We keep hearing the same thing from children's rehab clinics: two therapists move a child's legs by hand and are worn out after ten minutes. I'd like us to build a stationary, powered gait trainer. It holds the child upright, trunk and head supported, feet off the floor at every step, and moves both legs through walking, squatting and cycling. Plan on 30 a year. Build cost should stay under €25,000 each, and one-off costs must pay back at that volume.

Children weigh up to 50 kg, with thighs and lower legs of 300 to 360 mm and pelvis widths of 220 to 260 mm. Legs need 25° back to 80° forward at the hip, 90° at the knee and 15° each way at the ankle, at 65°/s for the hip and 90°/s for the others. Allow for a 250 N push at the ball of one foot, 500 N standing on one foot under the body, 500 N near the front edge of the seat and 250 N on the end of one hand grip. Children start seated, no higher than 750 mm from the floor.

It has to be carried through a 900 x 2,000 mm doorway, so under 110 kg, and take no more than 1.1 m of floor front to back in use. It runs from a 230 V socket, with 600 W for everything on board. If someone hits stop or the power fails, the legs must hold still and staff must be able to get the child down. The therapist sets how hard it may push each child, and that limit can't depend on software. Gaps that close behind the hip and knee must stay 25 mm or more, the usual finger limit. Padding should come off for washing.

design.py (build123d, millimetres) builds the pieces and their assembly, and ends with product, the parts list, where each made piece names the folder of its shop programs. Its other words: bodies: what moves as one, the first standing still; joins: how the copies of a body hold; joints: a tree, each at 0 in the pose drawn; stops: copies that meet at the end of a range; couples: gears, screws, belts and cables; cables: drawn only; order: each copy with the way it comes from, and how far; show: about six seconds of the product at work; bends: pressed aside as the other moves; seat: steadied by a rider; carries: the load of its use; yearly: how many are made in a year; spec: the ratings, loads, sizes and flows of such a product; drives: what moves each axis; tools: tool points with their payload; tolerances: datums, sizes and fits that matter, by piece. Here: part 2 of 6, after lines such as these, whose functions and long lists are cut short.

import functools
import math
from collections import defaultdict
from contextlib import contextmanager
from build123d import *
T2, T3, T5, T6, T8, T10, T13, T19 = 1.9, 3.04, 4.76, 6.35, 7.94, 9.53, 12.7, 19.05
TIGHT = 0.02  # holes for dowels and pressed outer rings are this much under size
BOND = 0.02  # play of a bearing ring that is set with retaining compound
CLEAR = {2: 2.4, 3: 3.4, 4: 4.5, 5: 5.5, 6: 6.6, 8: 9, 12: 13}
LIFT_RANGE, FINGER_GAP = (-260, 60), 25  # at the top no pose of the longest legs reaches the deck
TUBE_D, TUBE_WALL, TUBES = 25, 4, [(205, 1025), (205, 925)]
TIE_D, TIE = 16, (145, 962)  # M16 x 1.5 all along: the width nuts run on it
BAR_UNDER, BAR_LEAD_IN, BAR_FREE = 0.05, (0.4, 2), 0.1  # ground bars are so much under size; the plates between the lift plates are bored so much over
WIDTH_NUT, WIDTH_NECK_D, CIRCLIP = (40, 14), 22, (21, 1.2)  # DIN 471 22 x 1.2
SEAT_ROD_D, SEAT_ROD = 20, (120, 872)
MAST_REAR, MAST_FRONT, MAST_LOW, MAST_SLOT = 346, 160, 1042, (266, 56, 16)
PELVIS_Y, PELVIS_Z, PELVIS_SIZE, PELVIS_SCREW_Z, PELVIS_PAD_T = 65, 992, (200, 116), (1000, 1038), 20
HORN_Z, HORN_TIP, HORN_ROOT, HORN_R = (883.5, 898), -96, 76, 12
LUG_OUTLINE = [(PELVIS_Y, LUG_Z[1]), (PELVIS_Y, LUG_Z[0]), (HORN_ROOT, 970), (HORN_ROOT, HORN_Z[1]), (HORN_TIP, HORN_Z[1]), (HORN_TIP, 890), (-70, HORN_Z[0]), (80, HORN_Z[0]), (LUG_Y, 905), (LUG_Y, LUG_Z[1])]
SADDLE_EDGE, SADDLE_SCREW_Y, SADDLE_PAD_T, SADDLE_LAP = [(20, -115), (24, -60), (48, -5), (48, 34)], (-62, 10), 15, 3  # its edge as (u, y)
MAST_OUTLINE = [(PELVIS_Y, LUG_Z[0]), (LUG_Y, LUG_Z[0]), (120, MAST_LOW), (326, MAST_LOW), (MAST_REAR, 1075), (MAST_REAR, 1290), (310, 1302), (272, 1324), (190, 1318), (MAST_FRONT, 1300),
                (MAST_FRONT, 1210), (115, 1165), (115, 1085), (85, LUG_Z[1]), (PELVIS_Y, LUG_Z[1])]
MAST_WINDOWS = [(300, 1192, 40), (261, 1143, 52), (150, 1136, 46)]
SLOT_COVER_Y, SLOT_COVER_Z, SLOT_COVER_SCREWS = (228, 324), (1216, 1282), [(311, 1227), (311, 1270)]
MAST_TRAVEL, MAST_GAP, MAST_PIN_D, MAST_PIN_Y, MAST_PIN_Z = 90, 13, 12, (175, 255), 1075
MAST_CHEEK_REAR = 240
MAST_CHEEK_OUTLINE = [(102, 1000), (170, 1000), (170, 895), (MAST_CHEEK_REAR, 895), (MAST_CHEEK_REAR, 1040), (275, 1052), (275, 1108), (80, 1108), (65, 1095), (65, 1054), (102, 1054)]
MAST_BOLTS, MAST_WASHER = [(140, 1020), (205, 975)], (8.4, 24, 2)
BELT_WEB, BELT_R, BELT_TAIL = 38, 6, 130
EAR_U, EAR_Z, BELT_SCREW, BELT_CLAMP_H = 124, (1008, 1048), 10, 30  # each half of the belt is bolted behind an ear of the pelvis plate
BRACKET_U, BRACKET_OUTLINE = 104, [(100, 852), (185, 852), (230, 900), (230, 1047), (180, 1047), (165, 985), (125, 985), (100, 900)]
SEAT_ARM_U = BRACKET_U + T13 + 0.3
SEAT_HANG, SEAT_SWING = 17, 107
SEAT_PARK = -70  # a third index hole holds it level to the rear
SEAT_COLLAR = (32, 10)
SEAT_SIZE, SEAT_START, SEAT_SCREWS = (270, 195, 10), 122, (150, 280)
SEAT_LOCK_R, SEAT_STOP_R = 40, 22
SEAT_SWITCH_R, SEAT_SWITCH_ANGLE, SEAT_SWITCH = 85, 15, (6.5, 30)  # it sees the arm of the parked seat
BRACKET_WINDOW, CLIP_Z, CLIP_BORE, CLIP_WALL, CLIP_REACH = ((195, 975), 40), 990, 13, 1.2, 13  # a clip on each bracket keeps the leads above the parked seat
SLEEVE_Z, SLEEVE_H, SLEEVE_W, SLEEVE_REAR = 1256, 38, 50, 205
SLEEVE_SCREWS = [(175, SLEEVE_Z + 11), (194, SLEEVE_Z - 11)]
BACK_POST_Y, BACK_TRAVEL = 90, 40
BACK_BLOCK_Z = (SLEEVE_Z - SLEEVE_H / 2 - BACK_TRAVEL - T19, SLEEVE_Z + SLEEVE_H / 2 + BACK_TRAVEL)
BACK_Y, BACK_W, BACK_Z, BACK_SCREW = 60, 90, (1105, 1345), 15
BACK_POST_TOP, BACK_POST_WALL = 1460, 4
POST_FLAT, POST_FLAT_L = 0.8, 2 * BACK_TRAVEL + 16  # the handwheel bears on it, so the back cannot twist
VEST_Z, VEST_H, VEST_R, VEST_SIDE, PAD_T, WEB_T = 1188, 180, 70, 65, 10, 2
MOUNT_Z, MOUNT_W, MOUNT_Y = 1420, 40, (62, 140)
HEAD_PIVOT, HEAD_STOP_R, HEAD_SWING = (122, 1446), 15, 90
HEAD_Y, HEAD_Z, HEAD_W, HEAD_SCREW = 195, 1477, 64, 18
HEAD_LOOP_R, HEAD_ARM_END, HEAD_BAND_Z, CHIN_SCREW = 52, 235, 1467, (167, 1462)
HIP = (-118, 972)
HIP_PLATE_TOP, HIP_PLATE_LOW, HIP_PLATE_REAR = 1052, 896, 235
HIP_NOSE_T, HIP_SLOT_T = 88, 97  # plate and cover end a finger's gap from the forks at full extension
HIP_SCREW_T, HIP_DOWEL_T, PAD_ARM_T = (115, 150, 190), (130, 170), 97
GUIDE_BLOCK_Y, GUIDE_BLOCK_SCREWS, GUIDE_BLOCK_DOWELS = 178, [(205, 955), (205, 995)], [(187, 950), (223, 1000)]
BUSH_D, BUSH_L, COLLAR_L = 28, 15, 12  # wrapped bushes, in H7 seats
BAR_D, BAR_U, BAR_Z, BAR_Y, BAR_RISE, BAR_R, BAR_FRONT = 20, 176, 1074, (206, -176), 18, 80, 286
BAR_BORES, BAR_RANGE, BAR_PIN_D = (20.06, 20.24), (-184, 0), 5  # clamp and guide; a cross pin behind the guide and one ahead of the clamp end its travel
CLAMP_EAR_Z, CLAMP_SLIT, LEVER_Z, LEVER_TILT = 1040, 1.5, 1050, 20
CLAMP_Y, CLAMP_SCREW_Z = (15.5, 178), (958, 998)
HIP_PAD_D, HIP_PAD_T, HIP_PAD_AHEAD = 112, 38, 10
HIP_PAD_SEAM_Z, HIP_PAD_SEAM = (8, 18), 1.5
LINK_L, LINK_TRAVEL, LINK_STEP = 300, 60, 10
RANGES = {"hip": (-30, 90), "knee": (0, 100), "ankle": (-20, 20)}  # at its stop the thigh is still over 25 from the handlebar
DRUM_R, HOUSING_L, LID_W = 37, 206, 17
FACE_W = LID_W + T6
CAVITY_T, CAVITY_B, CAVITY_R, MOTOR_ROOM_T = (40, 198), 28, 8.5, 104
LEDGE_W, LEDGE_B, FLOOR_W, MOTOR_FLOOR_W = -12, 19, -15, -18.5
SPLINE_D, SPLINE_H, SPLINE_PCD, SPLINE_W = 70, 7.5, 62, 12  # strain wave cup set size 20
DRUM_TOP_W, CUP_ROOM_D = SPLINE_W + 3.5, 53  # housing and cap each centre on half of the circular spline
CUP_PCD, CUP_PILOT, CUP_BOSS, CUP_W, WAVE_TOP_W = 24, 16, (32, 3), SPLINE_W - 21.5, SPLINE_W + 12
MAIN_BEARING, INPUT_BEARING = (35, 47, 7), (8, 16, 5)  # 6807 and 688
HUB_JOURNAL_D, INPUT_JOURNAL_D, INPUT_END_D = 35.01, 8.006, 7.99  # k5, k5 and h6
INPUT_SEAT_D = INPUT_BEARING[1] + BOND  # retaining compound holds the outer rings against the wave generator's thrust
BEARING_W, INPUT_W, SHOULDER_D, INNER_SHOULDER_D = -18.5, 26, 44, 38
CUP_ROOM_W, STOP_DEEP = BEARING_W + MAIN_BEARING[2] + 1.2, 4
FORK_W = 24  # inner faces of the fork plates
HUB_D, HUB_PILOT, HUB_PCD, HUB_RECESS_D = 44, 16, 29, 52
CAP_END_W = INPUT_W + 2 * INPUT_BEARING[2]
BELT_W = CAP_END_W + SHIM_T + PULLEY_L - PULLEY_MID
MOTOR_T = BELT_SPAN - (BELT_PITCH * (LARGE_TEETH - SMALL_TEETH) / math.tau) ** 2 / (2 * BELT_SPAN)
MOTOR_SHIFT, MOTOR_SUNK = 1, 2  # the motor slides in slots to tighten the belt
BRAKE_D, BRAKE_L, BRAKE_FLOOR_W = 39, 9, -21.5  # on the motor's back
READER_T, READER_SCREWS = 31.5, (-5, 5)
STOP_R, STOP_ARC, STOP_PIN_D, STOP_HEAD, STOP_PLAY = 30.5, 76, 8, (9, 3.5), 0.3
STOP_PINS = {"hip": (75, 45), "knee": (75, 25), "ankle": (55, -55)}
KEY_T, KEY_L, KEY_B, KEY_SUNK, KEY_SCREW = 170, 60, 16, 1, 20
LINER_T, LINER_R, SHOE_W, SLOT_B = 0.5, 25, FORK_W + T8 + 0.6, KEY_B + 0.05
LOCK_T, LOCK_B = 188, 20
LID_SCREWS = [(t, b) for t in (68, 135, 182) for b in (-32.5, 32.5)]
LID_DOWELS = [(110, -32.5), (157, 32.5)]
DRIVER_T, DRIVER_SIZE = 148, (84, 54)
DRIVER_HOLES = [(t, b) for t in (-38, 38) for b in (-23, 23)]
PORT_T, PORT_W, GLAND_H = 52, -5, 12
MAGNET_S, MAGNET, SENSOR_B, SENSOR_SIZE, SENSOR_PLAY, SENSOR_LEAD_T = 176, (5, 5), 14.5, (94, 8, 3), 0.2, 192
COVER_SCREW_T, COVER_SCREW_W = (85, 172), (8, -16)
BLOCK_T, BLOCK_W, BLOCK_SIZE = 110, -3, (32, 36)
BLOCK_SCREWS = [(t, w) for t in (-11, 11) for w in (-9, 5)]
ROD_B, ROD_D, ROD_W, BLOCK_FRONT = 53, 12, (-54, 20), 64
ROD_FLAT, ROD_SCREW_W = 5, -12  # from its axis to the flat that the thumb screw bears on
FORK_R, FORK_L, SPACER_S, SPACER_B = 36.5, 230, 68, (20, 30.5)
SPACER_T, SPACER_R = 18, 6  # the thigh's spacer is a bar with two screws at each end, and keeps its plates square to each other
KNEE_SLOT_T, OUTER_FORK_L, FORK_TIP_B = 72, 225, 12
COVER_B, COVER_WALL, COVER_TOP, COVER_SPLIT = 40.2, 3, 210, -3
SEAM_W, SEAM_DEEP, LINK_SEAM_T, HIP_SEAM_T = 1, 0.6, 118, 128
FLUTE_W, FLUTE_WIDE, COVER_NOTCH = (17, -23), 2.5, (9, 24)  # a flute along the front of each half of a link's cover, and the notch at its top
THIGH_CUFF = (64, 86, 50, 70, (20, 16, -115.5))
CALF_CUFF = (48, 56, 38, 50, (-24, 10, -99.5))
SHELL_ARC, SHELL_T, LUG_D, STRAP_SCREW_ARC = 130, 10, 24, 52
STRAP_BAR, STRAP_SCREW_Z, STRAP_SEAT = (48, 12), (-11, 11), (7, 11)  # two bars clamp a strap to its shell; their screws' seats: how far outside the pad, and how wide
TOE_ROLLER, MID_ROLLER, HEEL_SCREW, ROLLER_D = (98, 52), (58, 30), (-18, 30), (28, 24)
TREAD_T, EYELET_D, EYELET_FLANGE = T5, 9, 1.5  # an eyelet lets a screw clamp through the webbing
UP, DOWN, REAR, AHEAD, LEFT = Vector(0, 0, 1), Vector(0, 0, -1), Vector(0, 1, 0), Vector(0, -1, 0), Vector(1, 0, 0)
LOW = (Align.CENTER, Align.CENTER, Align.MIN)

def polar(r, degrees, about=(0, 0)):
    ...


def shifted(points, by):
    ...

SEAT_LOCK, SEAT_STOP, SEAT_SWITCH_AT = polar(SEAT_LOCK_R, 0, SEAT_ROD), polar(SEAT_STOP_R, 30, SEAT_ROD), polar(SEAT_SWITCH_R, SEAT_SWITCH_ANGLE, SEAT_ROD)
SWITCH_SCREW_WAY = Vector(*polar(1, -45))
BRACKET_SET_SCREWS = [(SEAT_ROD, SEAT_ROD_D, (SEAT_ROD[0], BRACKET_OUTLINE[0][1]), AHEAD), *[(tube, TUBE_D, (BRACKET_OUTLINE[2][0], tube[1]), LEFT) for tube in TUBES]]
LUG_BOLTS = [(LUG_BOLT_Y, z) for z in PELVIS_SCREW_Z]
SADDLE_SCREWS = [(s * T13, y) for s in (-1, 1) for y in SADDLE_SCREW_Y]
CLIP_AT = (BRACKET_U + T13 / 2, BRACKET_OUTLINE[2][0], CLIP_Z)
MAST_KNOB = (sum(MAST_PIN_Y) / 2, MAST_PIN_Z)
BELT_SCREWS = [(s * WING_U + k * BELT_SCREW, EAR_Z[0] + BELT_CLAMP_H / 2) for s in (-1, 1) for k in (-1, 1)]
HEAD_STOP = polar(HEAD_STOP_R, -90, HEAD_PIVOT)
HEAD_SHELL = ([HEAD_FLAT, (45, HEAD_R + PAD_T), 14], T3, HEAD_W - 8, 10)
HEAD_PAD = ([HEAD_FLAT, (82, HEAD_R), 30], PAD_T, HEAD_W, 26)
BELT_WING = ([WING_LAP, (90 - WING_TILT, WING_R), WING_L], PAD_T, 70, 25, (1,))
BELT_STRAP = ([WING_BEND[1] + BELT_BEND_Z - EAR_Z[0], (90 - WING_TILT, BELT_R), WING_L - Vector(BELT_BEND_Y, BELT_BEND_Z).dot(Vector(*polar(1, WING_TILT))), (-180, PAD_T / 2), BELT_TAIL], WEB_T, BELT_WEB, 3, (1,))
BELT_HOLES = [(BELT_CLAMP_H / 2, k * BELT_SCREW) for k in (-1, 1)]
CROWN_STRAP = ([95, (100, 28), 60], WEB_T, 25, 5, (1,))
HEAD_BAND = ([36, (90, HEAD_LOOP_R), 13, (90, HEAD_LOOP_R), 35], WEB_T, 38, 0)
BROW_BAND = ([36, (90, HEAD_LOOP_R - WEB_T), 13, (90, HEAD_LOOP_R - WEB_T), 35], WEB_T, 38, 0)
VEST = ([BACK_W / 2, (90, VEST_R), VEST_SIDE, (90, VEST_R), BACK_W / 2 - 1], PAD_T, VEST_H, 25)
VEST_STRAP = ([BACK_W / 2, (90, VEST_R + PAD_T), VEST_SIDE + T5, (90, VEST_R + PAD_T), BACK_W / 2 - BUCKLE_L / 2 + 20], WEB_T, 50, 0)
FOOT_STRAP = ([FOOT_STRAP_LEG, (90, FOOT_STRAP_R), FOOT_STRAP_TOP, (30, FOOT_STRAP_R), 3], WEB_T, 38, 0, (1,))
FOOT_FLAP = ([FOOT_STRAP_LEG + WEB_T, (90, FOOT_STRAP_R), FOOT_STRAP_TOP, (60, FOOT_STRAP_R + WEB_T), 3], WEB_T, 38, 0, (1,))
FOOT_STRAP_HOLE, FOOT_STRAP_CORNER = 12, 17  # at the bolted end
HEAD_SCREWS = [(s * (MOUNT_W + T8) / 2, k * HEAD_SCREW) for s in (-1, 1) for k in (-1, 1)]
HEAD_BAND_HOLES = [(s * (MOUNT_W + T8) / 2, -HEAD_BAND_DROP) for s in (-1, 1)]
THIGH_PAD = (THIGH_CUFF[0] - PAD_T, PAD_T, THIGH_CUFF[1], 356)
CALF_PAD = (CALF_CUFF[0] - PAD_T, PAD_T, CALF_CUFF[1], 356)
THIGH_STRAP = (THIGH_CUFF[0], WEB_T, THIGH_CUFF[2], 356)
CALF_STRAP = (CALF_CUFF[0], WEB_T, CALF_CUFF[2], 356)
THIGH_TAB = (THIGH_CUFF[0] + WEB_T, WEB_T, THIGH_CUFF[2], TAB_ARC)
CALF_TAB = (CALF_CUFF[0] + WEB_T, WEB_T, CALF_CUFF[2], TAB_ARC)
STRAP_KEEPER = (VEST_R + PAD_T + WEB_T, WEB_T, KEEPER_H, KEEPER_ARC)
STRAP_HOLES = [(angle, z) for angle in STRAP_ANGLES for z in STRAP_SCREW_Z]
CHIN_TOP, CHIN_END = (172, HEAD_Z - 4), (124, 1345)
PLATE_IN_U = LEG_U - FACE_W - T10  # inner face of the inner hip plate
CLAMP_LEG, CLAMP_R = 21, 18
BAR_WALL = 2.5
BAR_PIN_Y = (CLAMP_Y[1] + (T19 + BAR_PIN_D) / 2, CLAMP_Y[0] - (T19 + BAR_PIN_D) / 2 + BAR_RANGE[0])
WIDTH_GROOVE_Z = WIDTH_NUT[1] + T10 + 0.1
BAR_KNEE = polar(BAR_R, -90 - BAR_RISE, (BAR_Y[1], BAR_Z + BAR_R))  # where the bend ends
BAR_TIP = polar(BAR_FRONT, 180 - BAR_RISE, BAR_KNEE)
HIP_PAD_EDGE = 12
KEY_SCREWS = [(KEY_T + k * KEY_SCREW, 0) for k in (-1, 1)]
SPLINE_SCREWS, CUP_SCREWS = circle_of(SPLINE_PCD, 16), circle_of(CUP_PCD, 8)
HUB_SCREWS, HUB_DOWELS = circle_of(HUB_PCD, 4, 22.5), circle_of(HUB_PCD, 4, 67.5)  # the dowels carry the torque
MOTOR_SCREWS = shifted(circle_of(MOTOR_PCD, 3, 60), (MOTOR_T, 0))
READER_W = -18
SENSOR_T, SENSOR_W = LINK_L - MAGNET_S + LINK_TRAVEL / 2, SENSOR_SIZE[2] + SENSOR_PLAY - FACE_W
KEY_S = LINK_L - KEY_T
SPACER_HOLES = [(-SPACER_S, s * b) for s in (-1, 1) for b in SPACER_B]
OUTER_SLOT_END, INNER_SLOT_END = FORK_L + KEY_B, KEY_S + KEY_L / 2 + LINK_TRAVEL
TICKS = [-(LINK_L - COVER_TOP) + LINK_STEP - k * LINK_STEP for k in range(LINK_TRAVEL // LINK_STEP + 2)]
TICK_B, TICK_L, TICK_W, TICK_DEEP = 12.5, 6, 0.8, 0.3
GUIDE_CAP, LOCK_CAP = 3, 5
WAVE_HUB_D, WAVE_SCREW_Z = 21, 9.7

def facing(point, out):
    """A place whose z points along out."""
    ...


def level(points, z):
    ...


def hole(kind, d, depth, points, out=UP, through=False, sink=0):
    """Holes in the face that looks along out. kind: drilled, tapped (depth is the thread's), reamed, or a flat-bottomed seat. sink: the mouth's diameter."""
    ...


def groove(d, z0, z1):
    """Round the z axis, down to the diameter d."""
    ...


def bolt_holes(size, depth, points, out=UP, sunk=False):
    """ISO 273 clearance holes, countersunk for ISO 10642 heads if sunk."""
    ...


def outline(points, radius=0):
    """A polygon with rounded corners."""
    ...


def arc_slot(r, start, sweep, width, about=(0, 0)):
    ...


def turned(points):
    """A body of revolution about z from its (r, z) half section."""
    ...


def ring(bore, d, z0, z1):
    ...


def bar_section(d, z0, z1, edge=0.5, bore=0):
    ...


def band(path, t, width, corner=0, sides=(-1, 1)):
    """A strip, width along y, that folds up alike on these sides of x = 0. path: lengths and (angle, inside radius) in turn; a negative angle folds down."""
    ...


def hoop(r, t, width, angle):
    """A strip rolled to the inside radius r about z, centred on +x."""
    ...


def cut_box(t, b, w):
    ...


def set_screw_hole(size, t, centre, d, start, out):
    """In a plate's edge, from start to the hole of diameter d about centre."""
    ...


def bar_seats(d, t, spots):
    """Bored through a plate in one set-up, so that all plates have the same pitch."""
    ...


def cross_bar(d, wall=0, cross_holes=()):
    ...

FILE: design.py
def make_width_nut():
    """A knurled wheel, and a neck that runs in the inner hip plate; its circlip lies between the plates."""
    (d, high), neck, end = WIDTH_NUT, WIDTH_NECK_D / 2, WIDTH_GROOVE_Z + 3.5
    with BuildPart() as nut:
        add(turned([*bar_section(d, 0, high, 1)[:-1], (neck, high), (neck, end - 0.5), (neck - 0.5, end), (0, end)]))
        groove(CIRCLIP[0], WIDTH_GROOVE_Z, WIDTH_GROOVE_Z + CIRCLIP[1] + 0.1)
        hole("tapped", TIE_D, end, [(0, 0, end)], through=True)
    return nut.part


def make_seat_rod():
    return cross_bar(SEAT_ROD_D)


def make_mast():
    with BuildPart() as mast:
        with BuildSketch():
            add(outline(MAST_OUTLINE, 6))
            for y, z, d in MAST_WINDOWS:
                with Locations((y, z)):
                    Circle(d / 2, mode=Mode.SUBTRACT)
            with Locations((MAST_SLOT[0], SLEEVE_Z)):
                SlotOverall(*MAST_SLOT[1:], mode=Mode.SUBTRACT)
        extrude(amount=T13)
        for size, spots in ((6, LUG_BOLTS), (5, SLEEVE_SCREWS), (4, SLOT_COVER_SCREWS)):
            bolt_holes(size, T13, level(spots, T13))
        hole("reamed", MAST_PIN_D - TIGHT, T13, [(y, MAST_PIN_Z, T13) for y in MAST_PIN_Y], through=True)
        hole("tapped", 8, T13, [(*MAST_KNOB, T13)], through=True)
        hole("drilled", 8.5, MAST_REAR - MAST_SLOT[0] - MAST_SLOT[1] / 2 + 2, [(MAST_REAR, SLEEVE_Z, T13 / 2)], LEFT, True)
        hole("drilled", 8.5, MAST_SLOT[0] - MAST_SLOT[1] / 2 - MAST_FRONT + 2, [(MAST_FRONT, SLEEVE_Z, T13 / 2)], -LEFT, True)
    return mast.part


def make_slot_cover():
    with BuildPart() as cover:
        with BuildSketch():
            add(outline([(y, z) for y, run in zip(SLOT_COVER_Y, (1, -1)) for z in SLOT_COVER_Z[::run]], 8))
        extrude(amount=T3)
        hole("tapped", 4, T3, level(SLOT_COVER_SCREWS, T3), through=True)
    return cover.part


def mast_slot():
    first, last = MAST_PIN_Y[0] - MAST_TRAVEL, MAST_PIN_Y[1]
    with BuildSketch(mode=Mode.PRIVATE) as slot:
        with Locations(((first + last) / 2, MAST_PIN_Z)):
            SlotCenterToCenter(last - first, MAST_PIN_D + 0.06)
    return slot.sketch


def make_mast_cheek():
    with BuildPart() as cheek:
        with BuildSketch():
            add(outline(MAST_CHEEK_OUTLINE, 5))
            add(mast_slot(), mode=Mode.SUBTRACT)
        extrude(amount=T13)
        bolt_holes(6, T13, level(MAST_BOLTS, T13))
        for tube in TUBES:
            set_screw_hole(6, T13, tube, TUBE_D, (MAST_CHEEK_REAR, tube[1]), LEFT)
        bar_seats(TUBE_D + BAR_FREE, T13, TUBES)
    return cheek.part


def make_pelvis_lug():
    with BuildPart() as lug:
        with BuildSketch() as side:
            Polygon(*LUG_OUTLINE, align=None)
            corners = side.vertices().sort_by_distance((HORN_ROOT, HORN_Z[1], 0))
            fillet(corners[0], HORN_R)
            fillet([v for v in side.vertices() if any(math.dist((v.X, v.Y), (c.X, c.Y)) < 1e-3 for c in corners[1:])], 3)
        extrude(amount=T13)
        bolt_holes(6, T13, level(LUG_BOLTS, T13))
        hole("tapped", 5, 14, [(PELVIS_Y, z, T13 / 2) for z in PELVIS_SCREW_Z], -LEFT)
        hole("tapped", 4, 8.5, [(y, HORN_Z[1], T13 / 2) for y in SADDLE_SCREW_Y], REAR)
    return lug.part


def saddle_plan():
    return outline([(s * u, y) for s in (1, -1) for u, y in SADDLE_EDGE[::s]], 16)


def make_saddle_plate():
    with BuildPart() as plate:
        extrude(saddle_plan(), T3, dir=UP)
        bolt_holes(4, T3, level(SADDLE_SCREWS, T3), sunk=True)
    return plate.part


def make_saddle_pad():
    with BuildPart() as pad:
        with BuildSketch():
            add(saddle_plan())
            offset(amount=SADDLE_LAP)
        extrude(amount=SADDLE_PAD_T)
    return pad.part


def make_pelvis_plate():
    """y is the height."""
    half, low = PELVIS_SIZE[0] / 2 - 8, PELVIS_Z - PELVIS_SIZE[1] / 2 + 14
    with BuildPart() as plate:
        with BuildSketch():
            add(outline([(s * u, z) for s in (1, -1) for u, z in [(half - 25, low), (half, EAR_Z[0] - 8), (EAR_U, EAR_Z[0]), (EAR_U, EAR_Z[1])][::s]], 8))
        extrude(amount=T5)
        bolt_holes(5, T5, level([(s * T13, z) for s in (-1, 1) for z in PELVIS_SCREW_Z] + BELT_SCREWS, T5), sunk=True)
    return plate.part


def make_belt_clamp():
    with BuildPart() as clamp:
        with BuildSketch():
            RectangleRounded(BELT_WEB + 2, BELT_CLAMP_H, 4)
        extrude(amount=T8)
        hole("tapped", 5, T8, [(k * BELT_SCREW, 0, T8) for k in (-1, 1)], through=True)
    return clamp.part


def make_pelvis_pad():
    with BuildPart() as pad:
        with BuildSketch():
            RectangleRounded(*PELVIS_SIZE, 20)
        extrude(amount=PELVIS_PAD_T)
    return pad.part


def make_seat_bracket():
    with BuildPart() as bracket:
        with BuildSketch():
            add(outline(BRACKET_OUTLINE, 8))
            with Locations(BRACKET_WINDOW[0]):
                Circle(BRACKET_WINDOW[1] / 2, mode=Mode.SUBTRACT)
        extrude(amount=T13)
        hole("tapped", 4, 9, [(*CLIP_AT[1:], T13 / 2)], LEFT)
        for centre, d, start, out in BRACKET_SET_SCREWS:
            set_screw_hole(6, T13, centre, d, start, out)
        bar_seats(TUBE_D + BAR_FREE, T13, TUBES)
        bar_seats(SEAT_ROD_D, T13, [SEAT_ROD])
        hole("drilled", TIE_D + 1, T13, [(*TIE, T13)], through=True)
        hole("drilled", SEAT_SWITCH[0] + 0.1, T13, [(*SEAT_SWITCH_AT, T13)], through=True)
        set_screw_hole(4, T13, SEAT_SWITCH_AT, SEAT_SWITCH[0], polar(17, -45, SEAT_SWITCH_AT), SWITCH_SCREW_WAY)
        hole("tapped", 12, T13, [(*SEAT_LOCK, T13)], through=True)
        hole("reamed", 8 - TIGHT, T13, [(*SEAT_STOP, T13)], through=True)
    return bracket.part


def make_seat_arm():
    """x runs from the rod toward the seat's front edge; the seat lies on y = 0."""
    lock, stop = 90 - SEAT_HANG, 120 - SEAT_HANG
    with BuildPart() as arm:
        with BuildSketch():
            add(outline([(-25, -25), (20, -25), (110, 0), (SEAT_START + SEAT_SIZE[1] - 15, 0), (SEAT_START + SEAT_SIZE[1] - 15, 16), (105, 36), (15, 54), (-25, 48), (-52, 20), (-52, -16)], 6))
            add(arc_slot(SEAT_STOP_R, stop + SEAT_PARK, SEAT_SWING - SEAT_PARK, 8.5), mode=Mode.SUBTRACT)
        extrude(amount=T10)
        hole("reamed", SEAT_ROD_D, T10, [(0, 0, T10)], through=True, sink=SEAT_ROD_D + 1)
        hole("drilled", 8.3, T10, [(*polar(SEAT_LOCK_R, lock + a), T10) for a in (SEAT_PARK, 0, SEAT_SWING)], through=True)
        hole("tapped", 5, 11, [(x, 0, T10 / 2) for x in SEAT_SCREWS], AHEAD)
    return arm.part


def make_seat():
    with BuildPart() as seat:
        with BuildSketch():
            with Locations((0, SEAT_START + SEAT_SIZE[1] / 2)):
                RectangleRounded(*SEAT_SIZE[:2], 15)
        extrude(amount=SEAT_SIZE[2])
        bolt_holes(5, SEAT_SIZE[2], [(s * (SEAT_ARM_U + T10 / 2), y, SEAT_SIZE[2]) for s in (-1, 1) for y in SEAT_SCREWS], sunk=True)
    return seat.part


def make_back_sleeve():
    """About the post; y to the rear."""
    rear, slot = SLEEVE_REAR - BACK_POST_Y, MAST_FRONT - BACK_POST_Y
    with BuildPart() as sleeve:
        with BuildSketch() as plan:
            with Locations((0, rear / 2)):
                Rectangle(SLEEVE_W, rear)
            fillet(plan.vertices().group_by(Axis.Y)[-1], 5)
            Circle(SLEEVE_W / 2)
            with Locations((0, slot + 50 - T13 / 2)):
                SlotOverall(100, T13 + 0.1, rotation=90, mode=Mode.SUBTRACT)
        extrude(amount=SLEEVE_H / 2, both=True)
        bolt_holes(5, SLEEVE_W, [(SLEEVE_W / 2, y - BACK_POST_Y, z - SLEEVE_Z) for y, z in SLEEVE_SCREWS], LEFT)
        hole("drilled", 8.5, slot - 34, [(0, slot, 0)], REAR, True)
        hole("tapped", 8, 24, [(0, 34, 0)], REAR, True)
        hole("reamed", TUBE_D, SLEEVE_H, [(0, 0, SLEEVE_H / 2)], through=True, sink=TUBE_D + 1)
    return sleeve.part


def make_back_post():
    with BuildPart() as tube:
        add(ring(TUBE_D - 2 * BACK_POST_WALL, TUBE_D - 0.04, BACK_BLOCK_Z[0], BACK_POST_TOP))
        with Locations((0, TUBE_D - POST_FLAT, SLEEVE_Z)):
            Box(TUBE_D, TUBE_D, POST_FLAT_L, mode=Mode.SUBTRACT)
    return tube.part


def make_back_block():
    front = BACK_Y - BACK_POST_Y
    with BuildPart() as block:
        with BuildSketch():
            add(outline([(-22, front), (22, front), (22, 22), (-22, 22)], 3))
        extrude(amount=T19)
        hole("tapped", 5, 11, [(s * BACK_SCREW, front, T19 / 2) for s in (-1, 1)], AHEAD)
        set_screw_hole(6, T19, (0, 0), TUBE_D, (22, 0), LEFT)
        hole("reamed", TUBE_D, T19, [(0, 0, T19)], through=True, sink=TUBE_D + 1)
    return block.part


def make_back_plate():
    with BuildPart() as plate:
        with BuildSketch():
            with Locations((0, sum(BACK_Z) / 2)):
                RectangleRounded(BACK_W, BACK_Z[1] - BACK_Z[0], 15)
        extrude(amount=T5)
        bolt_holes(5, T5, [(s * BACK_SCREW, z + T19 / 2, T5) for s in (-1, 1) for z in BACK_BLOCK_Z], sunk=True)
    return plate.part


def collar(d, length, bore=TUBE_D, screw=6):
    r = bore / 2
    with BuildPart() as part:
        add(turned([(r, 0.5), (r + 0.5, 0), *bar_section(d, 0, length, 1.5)[1:-1], (r + 0.5, length), (r, length - 0.5)]))
        hole("tapped", screw, d / 2 - r + 2, [(d / 2, 0, length / 2)], LEFT, True)
    return part.part


def make_seat_collar():
    return collar(*SEAT_COLLAR, SEAT_ROD_D, 4)


def make_post_collar():
    return collar(42, 22)


def make_stop_collar():
    return collar(40, COLLAR_L)


def make_head_mount():
    with BuildPart() as mount:
        with BuildSketch():
            add(outline([(s * MOUNT_W / 2, y) for s in (1, -1) for y in MOUNT_Y[::s]], 10))
        extrude(amount=BACK_POST_TOP - MOUNT_Z)
        bolt_holes(6, MOUNT_W, [(MOUNT_W / 2, HEAD_PIVOT[0], HEAD_PIVOT[1] - MOUNT_Z)], LEFT)
        hole("reamed", 6 - TIGHT, MOUNT_W, [(MOUNT_W / 2, HEAD_STOP[0], HEAD_STOP[1] - MOUNT_Z)], LEFT, True)
        set_screw_hole(6, BACK_POST_TOP - MOUNT_Z, (0, BACK_POST_Y), TUBE_D, (0, MOUNT_Y[0]), AHEAD)
        hole("reamed", TUBE_D, BACK_POST_TOP - MOUNT_Z, [(0, BACK_POST_Y, BACK_POST_TOP - MOUNT_Z)], through=True, sink=TUBE_D + 1)
    return mount.part


def head_arm(tapped):
    y, z = HEAD_PIVOT
    with BuildPart() as arm:
        with BuildSketch():
            add(outline([(y, z - 14), (HEAD_ARM_END, HEAD_Z - 20), (HEAD_ARM_END, HEAD_Z), (HEAD_Y - 32, HEAD_Z), (y, z + 14)], 4))
            with Locations(HEAD_PIVOT):
                Circle(25)
            add(arc_slot(HEAD_STOP_R, -90, -HEAD_SWING, 6.5, HEAD_PIVOT), mode=Mode.SUBTRACT)
        extrude(amount=T8)
        hole(*(("tapped", 6) if tapped else ("drilled", CLEAR[6])), T8, [(y, z, T8)], through=True)
        hole("tapped", 4, 10, [(HEAD_Y + k * HEAD_SCREW, HEAD_Z, T8 / 2) for k in (-1, 1)], REAR)
        hole("tapped", 4, 9, [(HEAD_ARM_END, HEAD_BAND_Z, T8 / 2)], LEFT)
        hole("tapped", 4, T8, [(*CHIN_SCREW, T8)], through=True)
    return arm.part


def make_left_head_arm():
    return head_arm(False)


def make_right_head_arm():
    return head_arm(True)


def strip(sizes, holes=(), d=0, root=0):
    """holes: of diameter d, in its first flat; root: the radius of the corners where that starts."""
    with BuildPart() as part:
        add(band(*sizes))
        if root:
            fillet(part.edges().filter_by(Axis.Z).group_by(Axis.X)[0], root)
        for spot in holes:
            with Locations(spot):
                Cylinder(d / 2, sizes[1], align=LOW, mode=Mode.SUBTRACT)
    return part.part


def make_head_shell():
    with BuildPart() as shell:
        add(band(*HEAD_SHELL))
        bolt_holes(4, T3, level(HEAD_SCREWS, T3), sunk=True)
    return shell.part


def make_head_pad():
    return strip(HEAD_PAD)


def make_belt_wing():
    return strip(BELT_WING)


def make_belt_strap():
    return strip(BELT_STRAP, BELT_HOLES, CLEAR[5])


def make_crown_strap():
    return strip(CROWN_STRAP)


def make_head_band():
    return strip(HEAD_BAND, HEAD_BAND_HOLES, CLEAR[4])


def make_brow_band():
    return strip(BROW_BAND)


def make_vest():
    return strip(VEST)


def make_vest_strap():
    return strip(VEST_STRAP)


def make_foot_strap():
    return strip(FOOT_STRAP, [(FOOT_STRAP_HOLE, 0)], EYELET_D + 0.2, FOOT_STRAP_CORNER)


def make_foot_flap():
    return strip(FOOT_FLAP, [(FOOT_STRAP_HOLE, 0)], EYELET_D + 0.2, FOOT_STRAP_CORNER)


def rolled(sizes, holes=(), d=0):
    """holes: cut to the diameter d in the flat, at these angles and heights; rolling narrows them inside and widens them outside."""
    r, t = sizes[:2]
    with BuildPart() as part:
        add(hoop(*sizes))
        for angle, z in holes:
            for reach in (r - 1, r + t + 1):
                with BuildSketch(Plane(origin=(*polar(reach, angle), z), x_dir=UP, z_dir=polar(1, angle))):
                    Ellipse(d / 2, d / 2 * reach / (r + t / 2))
            loft(mode=Mode.SUBTRACT)
    return part.part


def make_thigh_pad():
    return rolled(THIGH_PAD)


def make_calf_pad():
    return rolled(CALF_PAD)


def make_thigh_strap():
    return rolled(THIGH_STRAP, STRAP_HOLES, CLEAR[5])


def make_calf_strap():
    return rolled(CALF_STRAP, STRAP_HOLES, CLEAR[5])


def make_strap_bar():
    with BuildPart() as bar:
        with BuildSketch():
            SlotOverall(*STRAP_BAR)
        extrude(amount=T3)
        hole("tapped", 5, T3, [(z, 0, T3) for z in STRAP_SCREW_Z], through=True)
    return bar.part


def make_thigh_tab():
    return rolled(THIGH_TAB)

def make_calf_tab():
    return rolled(CALF_TAB)


def make_strap_keeper():
    return rolled(STRAP_KEEPER)


def make_chin_strap():
    with BuildPart() as strap:
        with BuildSketch():
            add(outline([(p[0] + k * 14, p[1]) for k, run in ((1, 1), (-1, -1)) for p in (CHIN_END, CHIN_TOP)[::run]], 3))
            with Locations(CHIN_SCREW):
                Circle(CLEAR[4] / 2, mode=Mode.SUBTRACT)
        extrude(amount=WEB_T)
    return strap.part


# ---------------------------------------------------------------- hip carrier and handlebar
def make_hip_plate():
    y, z = HIP
    with BuildPart() as plate:
        with BuildSketch() as side:
            add(outline([(y + HIP_NOSE_T, z - DRUM_R), (18, z - DRUM_R), (56, HIP_PLATE_LOW), (HIP_PLATE_REAR, HIP_PLATE_LOW), (HIP_PLATE_REAR, HIP_PLATE_TOP),
                         (62, HIP_PLATE_TOP), (22, z + DRUM_R), (y + HIP_NOSE_T, z + DRUM_R)], 16))
            for spot, d in ((TUBES[0], TUBE_D + 1), (TUBES[1], TUBE_D + 1), (TIE, WIDTH_NECK_D + 0.6)):
                with Locations(spot):
                    Circle(d / 2, mode=Mode.SUBTRACT)
        extrude(amount=T10)
        bolt_holes(5, T10, [(y + t, z, T10) for t in HIP_SCREW_T])
        bolt_holes(8, T10, level(GUIDE_BLOCK_SCREWS, T10))
        hole("reamed", 6 - TIGHT, T10, [(y + t, z, T10) for t in HIP_DOWEL_T], through=True)
        hole("reamed", 8, T10, level(GUIDE_BLOCK_DOWELS, T10), through=True)
        hole("tapped", 5, T10, [(y + PAD_ARM_T, z, T10)], through=True)
        hole("tapped", 6, T10, [(a, b, T10) for a in CLAMP_Y for b in CLAMP_SCREW_Z], through=True)
    return plate.part


def make_guide_block():
    with BuildPart() as block:
        with BuildSketch():
            add(outline([(GUIDE_BLOCK_Y, HIP_PLATE_LOW + 4), (HIP_PLATE_REAR - 2, HIP_PLATE_LOW + 4), (HIP_PLATE_REAR - 2, HIP_PLATE_TOP - 4), (GUIDE_BLOCK_Y, HIP_PLATE_TOP - 4)], 14))
        extrude(amount=FACE_W, both=True)
        for s in (-1, 1):
            hole("tapped", 8, 17, level(GUIDE_BLOCK_SCREWS, s * FACE_W), UP * s)
        hole("reamed", 8 - TIGHT, 2 * FACE_W, level(GUIDE_BLOCK_DOWELS, FACE_W), through=True, sink=9)
        hole("seat", BUSH_D, 2 * FACE_W, level(TUBES, FACE_W), through=True, sink=BUSH_D + 1)
        hole("seat", BUSH_D, 1, level(TUBES, -FACE_W), DOWN, sink=BUSH_D + 1)
        set_screw_hole(8, 0, TUBES[1], BUSH_D, (HIP_PLATE_REAR - 2, TUBES[1][1]), LEFT)
    return block.part


def bar_holder_outline(low):
    """x is u, y the height; the head reaches down to low."""
    back, foot, outer = PLATE_IN_U - CLAMP_LEG, CLAMP_SCREW_Z[0] - 12, BAR_U + CLAMP_R
    with BuildSketch(mode=Mode.PRIVATE) as side:
        Polygon((back, foot), (PLATE_IN_U, foot), (PLATE_IN_U, low), (outer, low), (outer, BAR_Z + CLAMP_R), (back, BAR_Z + CLAMP_R), align=None)
        fillet(side.vertices().group_by(Axis.X)[-1].sort_by(Axis.Y)[-1], CLAMP_R - 0.5)
        fillet(side.vertices().group_by(Axis.X)[-1].sort_by(Axis.Y)[0], 3 if low == CLAMP_EAR_Z else CLAMP_R - 0.5)
        fillet([v for v in side.vertices() if v.X < PLATE_IN_U + 1], 3)
    return side.sketch


def bar_holder(low, bore):
    extrude(bar_holder_outline(low), T19, dir=UP)
    bolt_holes(6, CLAMP_LEG, [(PLATE_IN_U - CLAMP_LEG, z, T19 / 2) for z in CLAMP_SCREW_Z], -LEFT)
    hole("seat" if bore == BAR_BORES[0] else "drilled", bore, T19, [(BAR_U, BAR_Z, T19)], through=True, sink=BAR_D + 1.5)


def make_bar_clamp():
    """Slit from below; the lever draws its ear in."""
    ear = CLAMP_R - CLAMP_SLIT / 2
    with BuildPart() as clamp:
        bar_holder(CLAMP_EAR_Z, BAR_BORES[0])
        cut_box((BAR_U - CLAMP_SLIT / 2, BAR_U + CLAMP_SLIT / 2), (CLAMP_EAR_Z, BAR_Z), (0, T19))
        bolt_holes(6, ear, [(BAR_U + CLAMP_R, LEVER_Z, T19 / 2)], LEFT)
        hole("tapped", 6, 15, [(BAR_U - CLAMP_SLIT / 2, LEVER_Z, T19 / 2)], LEFT)
    return clamp.part


def make_bar_guide():
    with BuildPart() as guide:
        bar_holder(BAR_Z - CLAMP_R, BAR_BORES[1])
    return guide.part


def make_handlebar():
    with BuildPart() as bar:
        with BuildLine(Plane.YZ) as path:
            Line((BAR_Y[0], BAR_Z), (BAR_Y[1], BAR_Z))
            TangentArc((BAR_Y[1], BAR_Z), BAR_KNEE, tangent=(-1, 0))
            Line(BAR_KNEE, BAR_TIP)
        with BuildSketch(Plane(origin=(0, BAR_Y[0], BAR_Z), z_dir=AHEAD)):
            Circle(BAR_D / 2)
            Circle(BAR_D / 2 - BAR_WALL, mode=Mode.SUBTRACT)
        sweep(path=path.line)
        hole("reamed", BAR_PIN_D - TIGHT, BAR_D + 0.5, [(0, y, BAR_Z + BAR_D / 2 + 0.5) for y in BAR_PIN_Y], through=True)
    return bar.part


def make_pad_arm():
    with BuildPart() as arm:
        with BuildSketch():
            with Locations((HIP_SCREW_T[0] / 2 + 3.5, 0)):
                RectangleRounded(HIP_SCREW_T[0] + 7, 30, 4)
            with Locations((-HIP_PAD_AHEAD, 0)):
                Circle(45)
        extrude(amount=T5)
        bolt_holes(5, T5, [(t, 0, T5) for t in (PAD_ARM_T, HIP_SCREW_T[0])])
    return arm.part


def make_hip_pad():
    with BuildPart() as foam:
        Cylinder(HIP_PAD_D / 2, HIP_PAD_T, align=LOW)
        fillet(foam.edges().filter_by(GeomType.CIRCLE).sort_by(Axis.Z)[-1], HIP_PAD_EDGE)
        for z in HIP_PAD_SEAM_Z:
            groove(HIP_PAD_D - 2 * HIP_PAD_SEAM, z, z + HIP_PAD_SEAM)
    return foam.part


# ---------------------------------------------------------------- drive cartridge, alike at hip, knee and ankle
def pocket(t, half, r, w0, w1):
    with BuildSketch(Plane.XY.offset(w0), mode=Mode.PRIVATE) as plan:
        with Locations((sum(t) / 2, 0)):
            RectangleRounded(t[1] - t[0], 2 * half, r) if r < half else SlotOverall(t[1] - t[0], 2 * half)
    extrude(plan.sketch, w1 - w0, mode=Mode.SUBTRACT)


def cap_room():
    """What the bearing cap takes of the lid's level, and all that lies beyond it."""
    with BuildSketch(mode=Mode.PRIVATE) as plan:
        Circle(DRUM_R + 0.5)
        with Locations((10, 0)):
            Rectangle(2 * DRUM_R, 3 * DRUM_R, align=(Align.MAX, Align.CENTER))
    return plan.sketch


def finger_room(side):
    """What a link's upper corner must leave free, to stay a finger's gap under the hip's cover at full extension. y times side is forward."""
    angle = math.radians(90 + RANGES["hip"][0])
    reach = LINK_L - LINK_STEP  # one step to spare, as the hip's stop lies past the controlled limit
    edge = lambda b: (reach - (COVER_B + FINGER_GAP + b * math.cos(angle)) / math.sin(angle), -side * b)
    return outline([edge(0), edge(2 * COVER_B), (reach, -side * 2 * COVER_B)])


def housing_plan():
    with BuildSketch(mode=Mode.PRIVATE) as plan:
        with Locations((HOUSING_L / 2, 0)):
            Rectangle(HOUSING_L, 2 * DRUM_R)
        for side in (-1, 1):
            add(finger_room(side), mode=Mode.SUBTRACT)
        fillet([v for v in plan.vertices() if v.X > 1], 3)
        Circle(DRUM_R)
    return plan.sketch


def stop_groove():
    return arc_slot(STOP_R, 180 - STOP_ARC, 2 * STOP_ARC, STOP_HEAD[0] + 2 * STOP_PLAY)


def make_drive_housing():
    brake = BRAKE_D / 2 + 1
    with BuildPart() as housing:
        with BuildSketch(Plane.XY.offset(-FACE_W)):
            add(housing_plan())
        extrude(amount=LID_W + FACE_W)
        with BuildSketch(Plane.XY.offset(DRUM_TOP_W)):
            add(cap_room())
        extrude(amount=T6, mode=Mode.SUBTRACT)
        pocket(CAVITY_T, CAVITY_B, CAVITY_R, LEDGE_W, LID_W)
        pocket(CAVITY_T, LEDGE_B, CAVITY_R, FLOOR_W, LEDGE_W)
        pocket((CAVITY_T[0], MOTOR_ROOM_T), CAVITY_B, CAVITY_R, MOTOR_FLOOR_W, LEDGE_W)
        pocket((MOTOR_T - MOTOR_SHIFT - brake, MOTOR_T + MOTOR_SHIFT + brake), brake, brake, BRAKE_FLOOR_W, MOTOR_FLOOR_W)
        pocket((KEY_T - KEY_L / 2, KEY_T + KEY_L / 2), KEY_B / 2, KEY_B, -FACE_W, KEY_SUNK - FACE_W)
        pocket((20, 50), 9, 3.5, -FACE_W, READER_W)  # the encoder's reader and its lead
        with BuildSketch(Plane.XY.offset(-FACE_W)):  # the length sensor's seat
            with Locations((SENSOR_T, SENSOR_B)):
                SlotOverall(SENSOR_SIZE[0] + SENSOR_PLAY, SENSOR_SIZE[1] + SENSOR_PLAY)
        extrude(amount=SENSOR_SIZE[2] + SENSOR_PLAY, mode=Mode.SUBTRACT)
        hole("drilled", 7, FLOOR_W - SENSOR_W, [(SENSOR_LEAD_T, SENSOR_B, SENSOR_W)], DOWN, True)  # its plug passes
        with Locations((0, 0, -FACE_W)):
            Cylinder(HUB_RECESS_D / 2, BEARING_W + FACE_W, align=LOW, mode=Mode.SUBTRACT)
        with Locations((0, 0, CUP_ROOM_W)):
            Cylinder(CUP_ROOM_D / 2, 40, align=LOW, mode=Mode.SUBTRACT)
        Cylinder(SHOULDER_D / 2, 60, mode=Mode.SUBTRACT)
        with BuildSketch(Plane.XY.offset(-FACE_W)):
            add(stop_groove())
        extrude(amount=STOP_DEEP, mode=Mode.SUBTRACT)
        hole("seat", SPLINE_D, DRUM_TOP_W - SPLINE_W, [(0, 0, DRUM_TOP_W)], sink=SPLINE_D + 0.6)
        hole("seat", MAIN_BEARING[1] + BOND, MAIN_BEARING[2], [(0, 0, BEARING_W)], DOWN, sink=MAIN_BEARING[1] + 1)
        hole("tapped", 3, 10, level(SPLINE_SCREWS, SPLINE_W))
        hole("tapped", 3, 8, level(LID_SCREWS, LID_W))
        hole("reamed", 4 - TIGHT, 7, level(LID_DOWELS, LID_W))
        hole("tapped", 3, 6, level(shifted(DRIVER_HOLES, (DRIVER_T, 0)), LEDGE_W))
        hole("tapped", 2, 4.5, [(READER_T, b, READER_W) for b in READER_SCREWS], DOWN)
        hole("tapped", 5, FLOOR_W + FACE_W - KEY_SUNK, level(KEY_SCREWS, KEY_SUNK - FACE_W), DOWN, True)
        hole("tapped", 5, FLOOR_W + FACE_W, [(HIP_SCREW_T[0], 0, -FACE_W)], DOWN, True)
        hole("reamed", 6, FLOOR_W + FACE_W, [(t, 0, -FACE_W) for t in HIP_DOWEL_T], DOWN, True)
        wall = DRUM_R - CAVITY_B
        for s in (-1, 1):
            hole("tapped", 3, 6, [(t, s * DRUM_R, w) for t in COVER_SCREW_T for w in COVER_SCREW_W], REAR * s)
            hole("tapped", 4, wall, [(BLOCK_T + t, s * DRUM_R, w) for t, w in BLOCK_SCREWS], REAR * s, True)
            hole("tapped", 16, wall + 3, [(PORT_T, s * DRUM_R, PORT_W)], REAR * s, True)
        hole("tapped", 16, HOUSING_L - CAVITY_T[1], [(HOUSING_L, 0, PORT_W + 3)], LEFT, True)
    return housing.part


def lid_plan():
    with BuildSketch(mode=Mode.PRIVATE) as plan:
        with Locations(((HOUSING_L + 20) / 2, 0)):
            RectangleRounded(HOUSING_L - 20, 2 * DRUM_R, 3)
        add(housing_plan(), mode=Mode.INTERSECT)
        Circle(DRUM_R + 0.5, mode=Mode.SUBTRACT)
        with Locations((MOTOR_T, 0)):
            SlotCenterToCenter(2 * MOTOR_SHIFT, 16.4, mode=Mode.SUBTRACT)
    return plan.sketch


def make_drive_lid():
    with BuildPart() as lid:
        with BuildSketch(Plane.XY.offset(LID_W)):
            add(lid_plan())
        extrude(amount=T6)
        for width, depth in ((CLEAR[3], T6), (6.6, MOTOR_SUNK)):
            with BuildSketch(Plane.XY.offset(FACE_W)):
                with Locations(*MOTOR_SCREWS):
                    SlotCenterToCenter(2 * MOTOR_SHIFT, width)
            extrude(amount=-depth, mode=Mode.SUBTRACT)
        pocket((KEY_T - KEY_L / 2, KEY_T + KEY_L / 2), KEY_B / 2, KEY_B, FACE_W - KEY_SUNK, FACE_W)
        bolt_holes(3, T6, level(LID_SCREWS, FACE_W), sunk=True)
        hole("tapped", 5, T6 - KEY_SUNK, level(KEY_SCREWS, FACE_W - KEY_SUNK), through=True)
        hole("tapped", 5, T6, [(HIP_SCREW_T[0], 0, FACE_W)], through=True)
        hole("reamed", 6, T6, [(t, 0, FACE_W) for t in HIP_DOWEL_T], through=True)
        hole("reamed", 4, T6, level(LID_DOWELS, FACE_W), through=True)
    return lid.part


def make_bearing_cap():
    journal, seat, shoulder, pilot = (MAIN_BEARING[0] - BOND) / 2, INPUT_SEAT_D / 2, INNER_SHOULDER_D / 2, SPLINE_D / 2
    low, top, end, hub = DRUM_TOP_W + 0.1, SPLINE_W + SPLINE_H, FORK_W + MAIN_BEARING[2], WAVE_HUB_D / 2 + 1
    with BuildPart() as cap:
        add(turned([(pilot + 0.3, low), (DRUM_R - 0.3, low), (DRUM_R, low + 0.3), (DRUM_R, FACE_W - 0.5), (DRUM_R - 0.5, FACE_W), (shoulder, FACE_W), (shoulder, FORK_W), (journal, FORK_W),
                    (journal, end), (journal - 0.6, end + 0.6), (12, end + 0.6), (12, CAP_END_W - 0.5), (11.5, CAP_END_W), (seat + 0.4, CAP_END_W), (seat, CAP_END_W - 0.4), (seat, INPUT_W), (6.5, INPUT_W),
                    (6.5, WAVE_TOP_W + 0.5), (hub, WAVE_TOP_W + 0.5), (hub, top + 0.6), (CUP_ROOM_D / 2, top + 0.6), (CUP_ROOM_D / 2, top), (pilot, top), (pilot, low + 0.3)]))
        bolt_holes(3, FACE_W - top, level(SPLINE_SCREWS, FACE_W), sunk=True)
    return cap.part


def make_output_hub():
    journal, shoulder, face, outer, inner = HUB_JOURNAL_D / 2, INNER_SHOULDER_D / 2, BEARING_W - 0.5, HUB_PILOT / 2 - 0.01, CUP_PILOT / 2 - 0.01
    with BuildPart() as hub:
        add(turned([(0, -FORK_W - 6), (outer - 0.5, -FORK_W - 6), (outer, -FORK_W - 5.5), (outer, -FORK_W), (HUB_D / 2 - 0.3, -FORK_W), (HUB_D / 2, 0.3 - FORK_W), (HUB_D / 2, face - 0.3),
                    (HUB_D / 2 - 0.3, face), (shoulder, face), (shoulder, BEARING_W), (journal, BEARING_W), (journal, CUP_W - 1.7), (CUP_BOSS[0] / 2, CUP_W), (inner, CUP_W),
                    (inner, CUP_W + 2.2), (inner - 0.5, CUP_W + 2.7), (0, CUP_W + 2.7)]))
        hole("tapped", 4, 7.2, level(HUB_SCREWS, -FORK_W), DOWN)
        hole("reamed", 5, 5, level(HUB_DOWELS, -FORK_W), DOWN)
        hole("tapped", 5, 8.3, level(CUP_SCREWS, CUP_W))
    return hub.part


def make_input_shaft():
    """Only the journal is tight: bearings, pulley and wave generator slide over the ends."""
    r, slim, start, end = INPUT_JOURNAL_D / 2, INPUT_END_D / 2, SPLINE_W + 0.3, BELT_W + 13.5
    with BuildPart() as shaft:
        add(turned([(0, start), (slim - 0.4, start), (slim, start + 0.4), (slim, WAVE_TOP_W), (5.2, WAVE_TOP_W), (5.2, INPUT_W), (r, INPUT_W), (r, CAP_END_W), (slim, CAP_END_W + 0.5),
                    (slim, end - 0.5), (slim - 0.5, end), (0, end)]))
        hole("tapped", 4, 8, [(0, 0, start)], DOWN)
    return shaft.part


# ---------------------------------------------------------------- links and feet; a fork reaches along -x from its joint
def fork_outline(length=FORK_L):
    edge = [(0, FORK_R), (KNEE_SLOT_T + LINK_STEP - LINK_L, FORK_R), (-length, FORK_TIP_B)]
    with BuildSketch(mode=Mode.PRIVATE) as plan:
        Polygon(*[(x, s * b) for s in (1, -1) for x, b in edge[::s]], align=None)
        fillet([v for v in plan.vertices() if v.X < -1], 4)
        Circle(FORK_R)
    return plan.sketch


def fork_slot(end):
    start = KEY_S - KEY_L / 2
    with BuildSketch(mode=Mode.PRIVATE) as slot:
        with Locations((-(start + end) / 2, 0)):
            SlotOverall(end - start, SLOT_B)
    return slot.sketch


def bearing_eye():
    """In an outer plate, which lies from FORK_W outward."""
    with Locations((0, 0, FORK_W)):
        Cylinder(SHOULDER_D / 2, T8, align=LOW, mode=Mode.SUBTRACT)
    hole("seat", MAIN_BEARING[1] - TIGHT, MAIN_BEARING[2], [(0, 0, FORK_W)], DOWN, sink=MAIN_BEARING[1] + 1)


def stop_spots(what, side):
    return [polar(STOP_R, 180 - side * a) for a in STOP_PINS[what]]


def hub_eye(what, side):
    """In an inner plate, which lies from -FORK_W inward. It has the holes for its own joint's stop pins only."""
    hole("reamed", HUB_PILOT, T8, [(0, 0, -FORK_W)], through=True, sink=HUB_PILOT + 1)
    bolt_holes(4, T8, level(HUB_SCREWS, -FORK_W - T8), DOWN, True)
    hole("reamed", 5 - TIGHT, T8, level(HUB_DOWELS, -FORK_W), through=True)
    hole("reamed", STOP_PIN_D - TIGHT, T8, level(stop_spots(what, side), -FORK_W), through=True)


def make_outer_fork():
    with BuildPart() as fork:
        with BuildSketch(Plane.XY.offset(FORK_W)):
            add(fork_outline(OUTER_FORK_L))
            add(fork_slot(OUTER_SLOT_END), mode=Mode.SUBTRACT)
        extrude(amount=T8)
        with BuildSketch(Plane.XY.offset(FORK_W + T8)):  # length scale
            with Locations(*[(x, TICK_B) for x in TICKS]):
                SlotOverall(TICK_L, TICK_W, rotation=90)
        extrude(amount=-TICK_DEEP, mode=Mode.SUBTRACT)
        bearing_eye()
        bolt_holes(4, T8, level(SPACER_HOLES, FORK_W + T8), sunk=True)
        hole("drilled", 5.3, T8, [(LOCK_T - LINK_L - k, s * LOCK_B, FORK_W + T8) for s in (-1, 1) for k in range(0, LINK_TRAVEL + 1, LINK_STEP)], through=True)
    return fork.part


def inner_fork(what, side):
    with BuildPart() as fork:
        with BuildSketch(Plane.XY.offset(-FORK_W - T8)):
            add(fork_outline())
            add(fork_slot(INNER_SLOT_END), mode=Mode.SUBTRACT)
        extrude(amount=T8)
        hub_eye(what, side)
        bolt_holes(4, T8, level(spacer_spots(side), -FORK_W - T8), DOWN, True)
        hole("reamed", MAGNET[0], T8, [(-MAGNET_S, SENSOR_B, -FORK_W)], through=True)
    return fork.part


def spacer_spots(side):
    """In front the two screws of the spacer, or at the knee of the knee block. Behind, where one would close on the drive above, there is none."""
    return [(-SPACER_S, side * b) for b in SPACER_B]


def make_left_hip_inner_fork():
    return inner_fork("hip", 1)


def make_right_hip_inner_fork():
    return inner_fork("hip", -1)


def make_left_knee_inner_fork():
    return inner_fork("knee", 1)


def make_right_knee_inner_fork():
    return inner_fork("knee", -1)


def shoe(half, cap):
    """A key that runs in the fork's slot, under a cap that keeps the fork on."""
    with BuildSketch(Plane.XY.offset(FACE_W - KEY_SUNK), mode=Mode.PRIVATE) as key:
        SlotOverall(KEY_L - 0.06, KEY_B - 0.06)
    extrude(key.sketch, SHOE_W - FACE_W + KEY_SUNK)
    with BuildSketch(Plane.XY.offset(SHOE_W), mode=Mode.PRIVATE) as top:
        RectangleRounded(KEY_L + 2, 2 * half, 6)
    extrude(top.sketch, cap)
    bolt_holes(5, SHOE_W + cap - FACE_W + KEY_SUNK, [(k * KEY_SCREW, 0, SHOE_W + cap) for k in (-1, 1)], sunk=True)


def make_guide_shoe():
    with BuildPart() as part:
        shoe(15, GUIDE_CAP)
    return part.part


def make_lock_shoe():
    with BuildPart() as part:
        shoe(28, LOCK_CAP)
        hole("tapped", 8, LOCK_CAP, [(LOCK_T - KEY_T, s * LOCK_B, SHOE_W + LOCK_CAP) for s in (-1, 1)], through=True)
    return part.part


def make_slide_liner():
    with BuildPart() as liner:
        with BuildSketch():
            RectangleRounded(KEY_L + 10, 2 * FORK_R - 3, LINER_R)
            SlotOverall(KEY_L, KEY_B, mode=Mode.SUBTRACT)
        extrude(amount=LINER_T)
    return liner.part


def spacer(d, size, depth):
    with BuildPart() as part:
        add(turned(bar_section(d, -FORK_W, FORK_W)))
        for s in (-1, 1):
            hole("tapped", size, depth, [(0, 0, s * FORK_W)], UP * s)
    return part.part


def make_fork_spacer():
    with BuildPart() as bar:
        with BuildSketch(Plane.XY.offset(-FORK_W)):
            with Locations((0, sum(SPACER_B) / 2)):
                RectangleRounded(SPACER_T, SPACER_B[1] - SPACER_B[0] + 2 * SPACER_R, SPACER_R)
        extrude(amount=2 * FORK_W)
        for s in (-1, 1):
            hole("tapped", 4, 11, [(0, b, s * FORK_W) for b in SPACER_B], UP * s)
    return bar.part


def make_toe_roller():
    return spacer(ROLLER_D[0], 6, 14)


def make_mid_roller():
    return spacer(ROLLER_D[1], 6, 14)


def rod_block(b0, half_t, half_w, w):
    """A block that stands forward (+y) from b0, with a bore for a cuff's rod and a thread for its thumb screw."""
    with BuildSketch(Plane.XY.offset(w - half_w), mode=Mode.PRIVATE) as plan:
        with Locations((0, (b0 + BLOCK_FRONT) / 2)):
            Rectangle(2 * half_t, BLOCK_FRONT - b0)
        fillet(plan.vertices().group_by(Axis.Y)[-1], 2 if b0 == DRUM_R else 5)
    extrude(plan.sketch, 2 * half_w)
    hole("tapped", 5, BLOCK_FRONT - ROD_B - ROD_D / 2 + 1, [(0, BLOCK_FRONT, ROD_SCREW_W)], REAR, True)
    hole("reamed", ROD_D, 2 * half_w, [(0, ROD_B, w + half_w)], through=True, sink=ROD_D + 1)


def make_cuff_block():
    with BuildPart() as block:
        rod_block(DRUM_R, BLOCK_SIZE[0] / 2, BLOCK_SIZE[1] / 2, BLOCK_W)
        bolt_holes(4, BLOCK_FRONT - DRUM_R, [(t, BLOCK_FRONT, w) for t, w in BLOCK_SCREWS], REAR)
    return block.part


def make_knee_block():
    with BuildPart() as block:
        rod_block(SPACER_B[0] - 6, 10, FORK_W, 0)
        for s in (-1, 1):
            hole("tapped", 4, 11, [(0, b, s * FORK_W) for b in SPACER_B], UP * s)
    return block.part


def make_cuff_rod():
    with BuildPart() as rod:
        add(turned(bar_section(ROD_D - 0.05, *ROD_W)))
        cut_box((-ROD_D, ROD_D), (ROD_FLAT, ROD_D), (ROD_W[0] - 1, ROD_W[1] + 1))
    return rod.part


def cuff_shell(cuff, side):
    """About the rod's place on the link; y times side is forward."""
    r, _, _, width, (t, b, w) = cuff
    with BuildPart() as shell:
        with Locations(Plane(origin=(t, side * b, w), x_dir=UP, z_dir=LEFT)):
            add(hoop(r + WEB_T, SHELL_T, width, SHELL_ARC))
        with BuildSketch(Plane.XY.offset(-26)):
            with Locations((t / 2, side * ROD_B)):
                SlotOverall(abs(t) + LUG_D, LUG_D)
        extrude(amount=-46)
        with Locations(Plane(origin=(t, side * b, w), x_dir=DOWN, z_dir=LEFT)):
            Cylinder(r + WEB_T, 200, mode=Mode.SUBTRACT)
            with Locations(*[facing((0, 0, z), polar(1, 180 + k * STRAP_SCREW_ARC)) * Pos(0, 0, r + STRAP_SEAT[0]) for k in (-1, 1) for z in STRAP_SCREW_Z]):  # the strap's screws
                Cylinder(CLEAR[5] / 2, 2 * SHELL_T, mode=Mode.SUBTRACT)
                Cylinder(STRAP_SEAT[1] / 2, LUG_D, align=LOW, mode=Mode.SUBTRACT)
        with BuildSketch(Plane.XY.offset(ROD_W[0])):  # a socket with the rod's flat
            with Locations((0, side * ROD_B)):
                Circle(ROD_D / 2 + 0.15)
            with Locations((0, side * (ROD_B + ROD_FLAT + 0.15 + ROD_D / 2))):
                Rectangle(ROD_D, ROD_D, mode=Mode.SUBTRACT)
        extrude(amount=30, mode=Mode.SUBTRACT)
    return shell.part


def make_left_thigh_shell():
    return cuff_shell(THIGH_CUFF, 1)


def make_right_thigh_shell():
    return cuff_shell(THIGH_CUFF, -1)


def make_left_calf_shell():
    return cuff_shell(CALF_CUFF, 1)


def make_right_calf_shell():
    return cuff_shell(CALF_CUFF, -1)


def cover_cuts(w_screw, w_flute, side):
    """Ways for the forks, the ports, the lead and the cuff block; room for fingers, the flute and the screw holes."""
    gap, wide = (-FORK_W - T8 - 0.6, FORK_W + T8 + 0.6), (-60, 60)
    cut_box((-60, 48), wide, gap)
    cut_box((0, KNEE_SLOT_T), (0, -60 * side), gap)
    extrude(finger_room(side), 60, both=True, mode=Mode.SUBTRACT)
    cut_box((COVER_TOP - COVER_NOTCH[0], COVER_TOP + 5), (0, 60 * side), (-COVER_NOTCH[1] / 2, COVER_NOTCH[1] / 2))
    cut_box((0, COVER_TOP + 5), (side * (COVER_B - SEAM_DEEP), 60 * side), (w_flute - FLUTE_WIDE / 2, w_flute + FLUTE_WIDE / 2))
    cut_box((0, PORT_T + 12), wide, (PORT_W - 14, PORT_W + 14))
    cut_box((COVER_TOP - 10, COVER_TOP + 5), (-DRUM_R - 0.6, DRUM_R + 0.6), gap)
    half_t, half_w = (v / 2 + 0.5 for v in BLOCK_SIZE)
    cut_box((BLOCK_T - half_t, BLOCK_T + half_t), (0, 60 * side), (BLOCK_W - half_w, BLOCK_W + half_w))
    for s in (-1, 1):
        bolt_holes(3, 2 * COVER_WALL, [(t, s * COVER_B, w_screw) for t in COVER_SCREW_T], REAR * s)
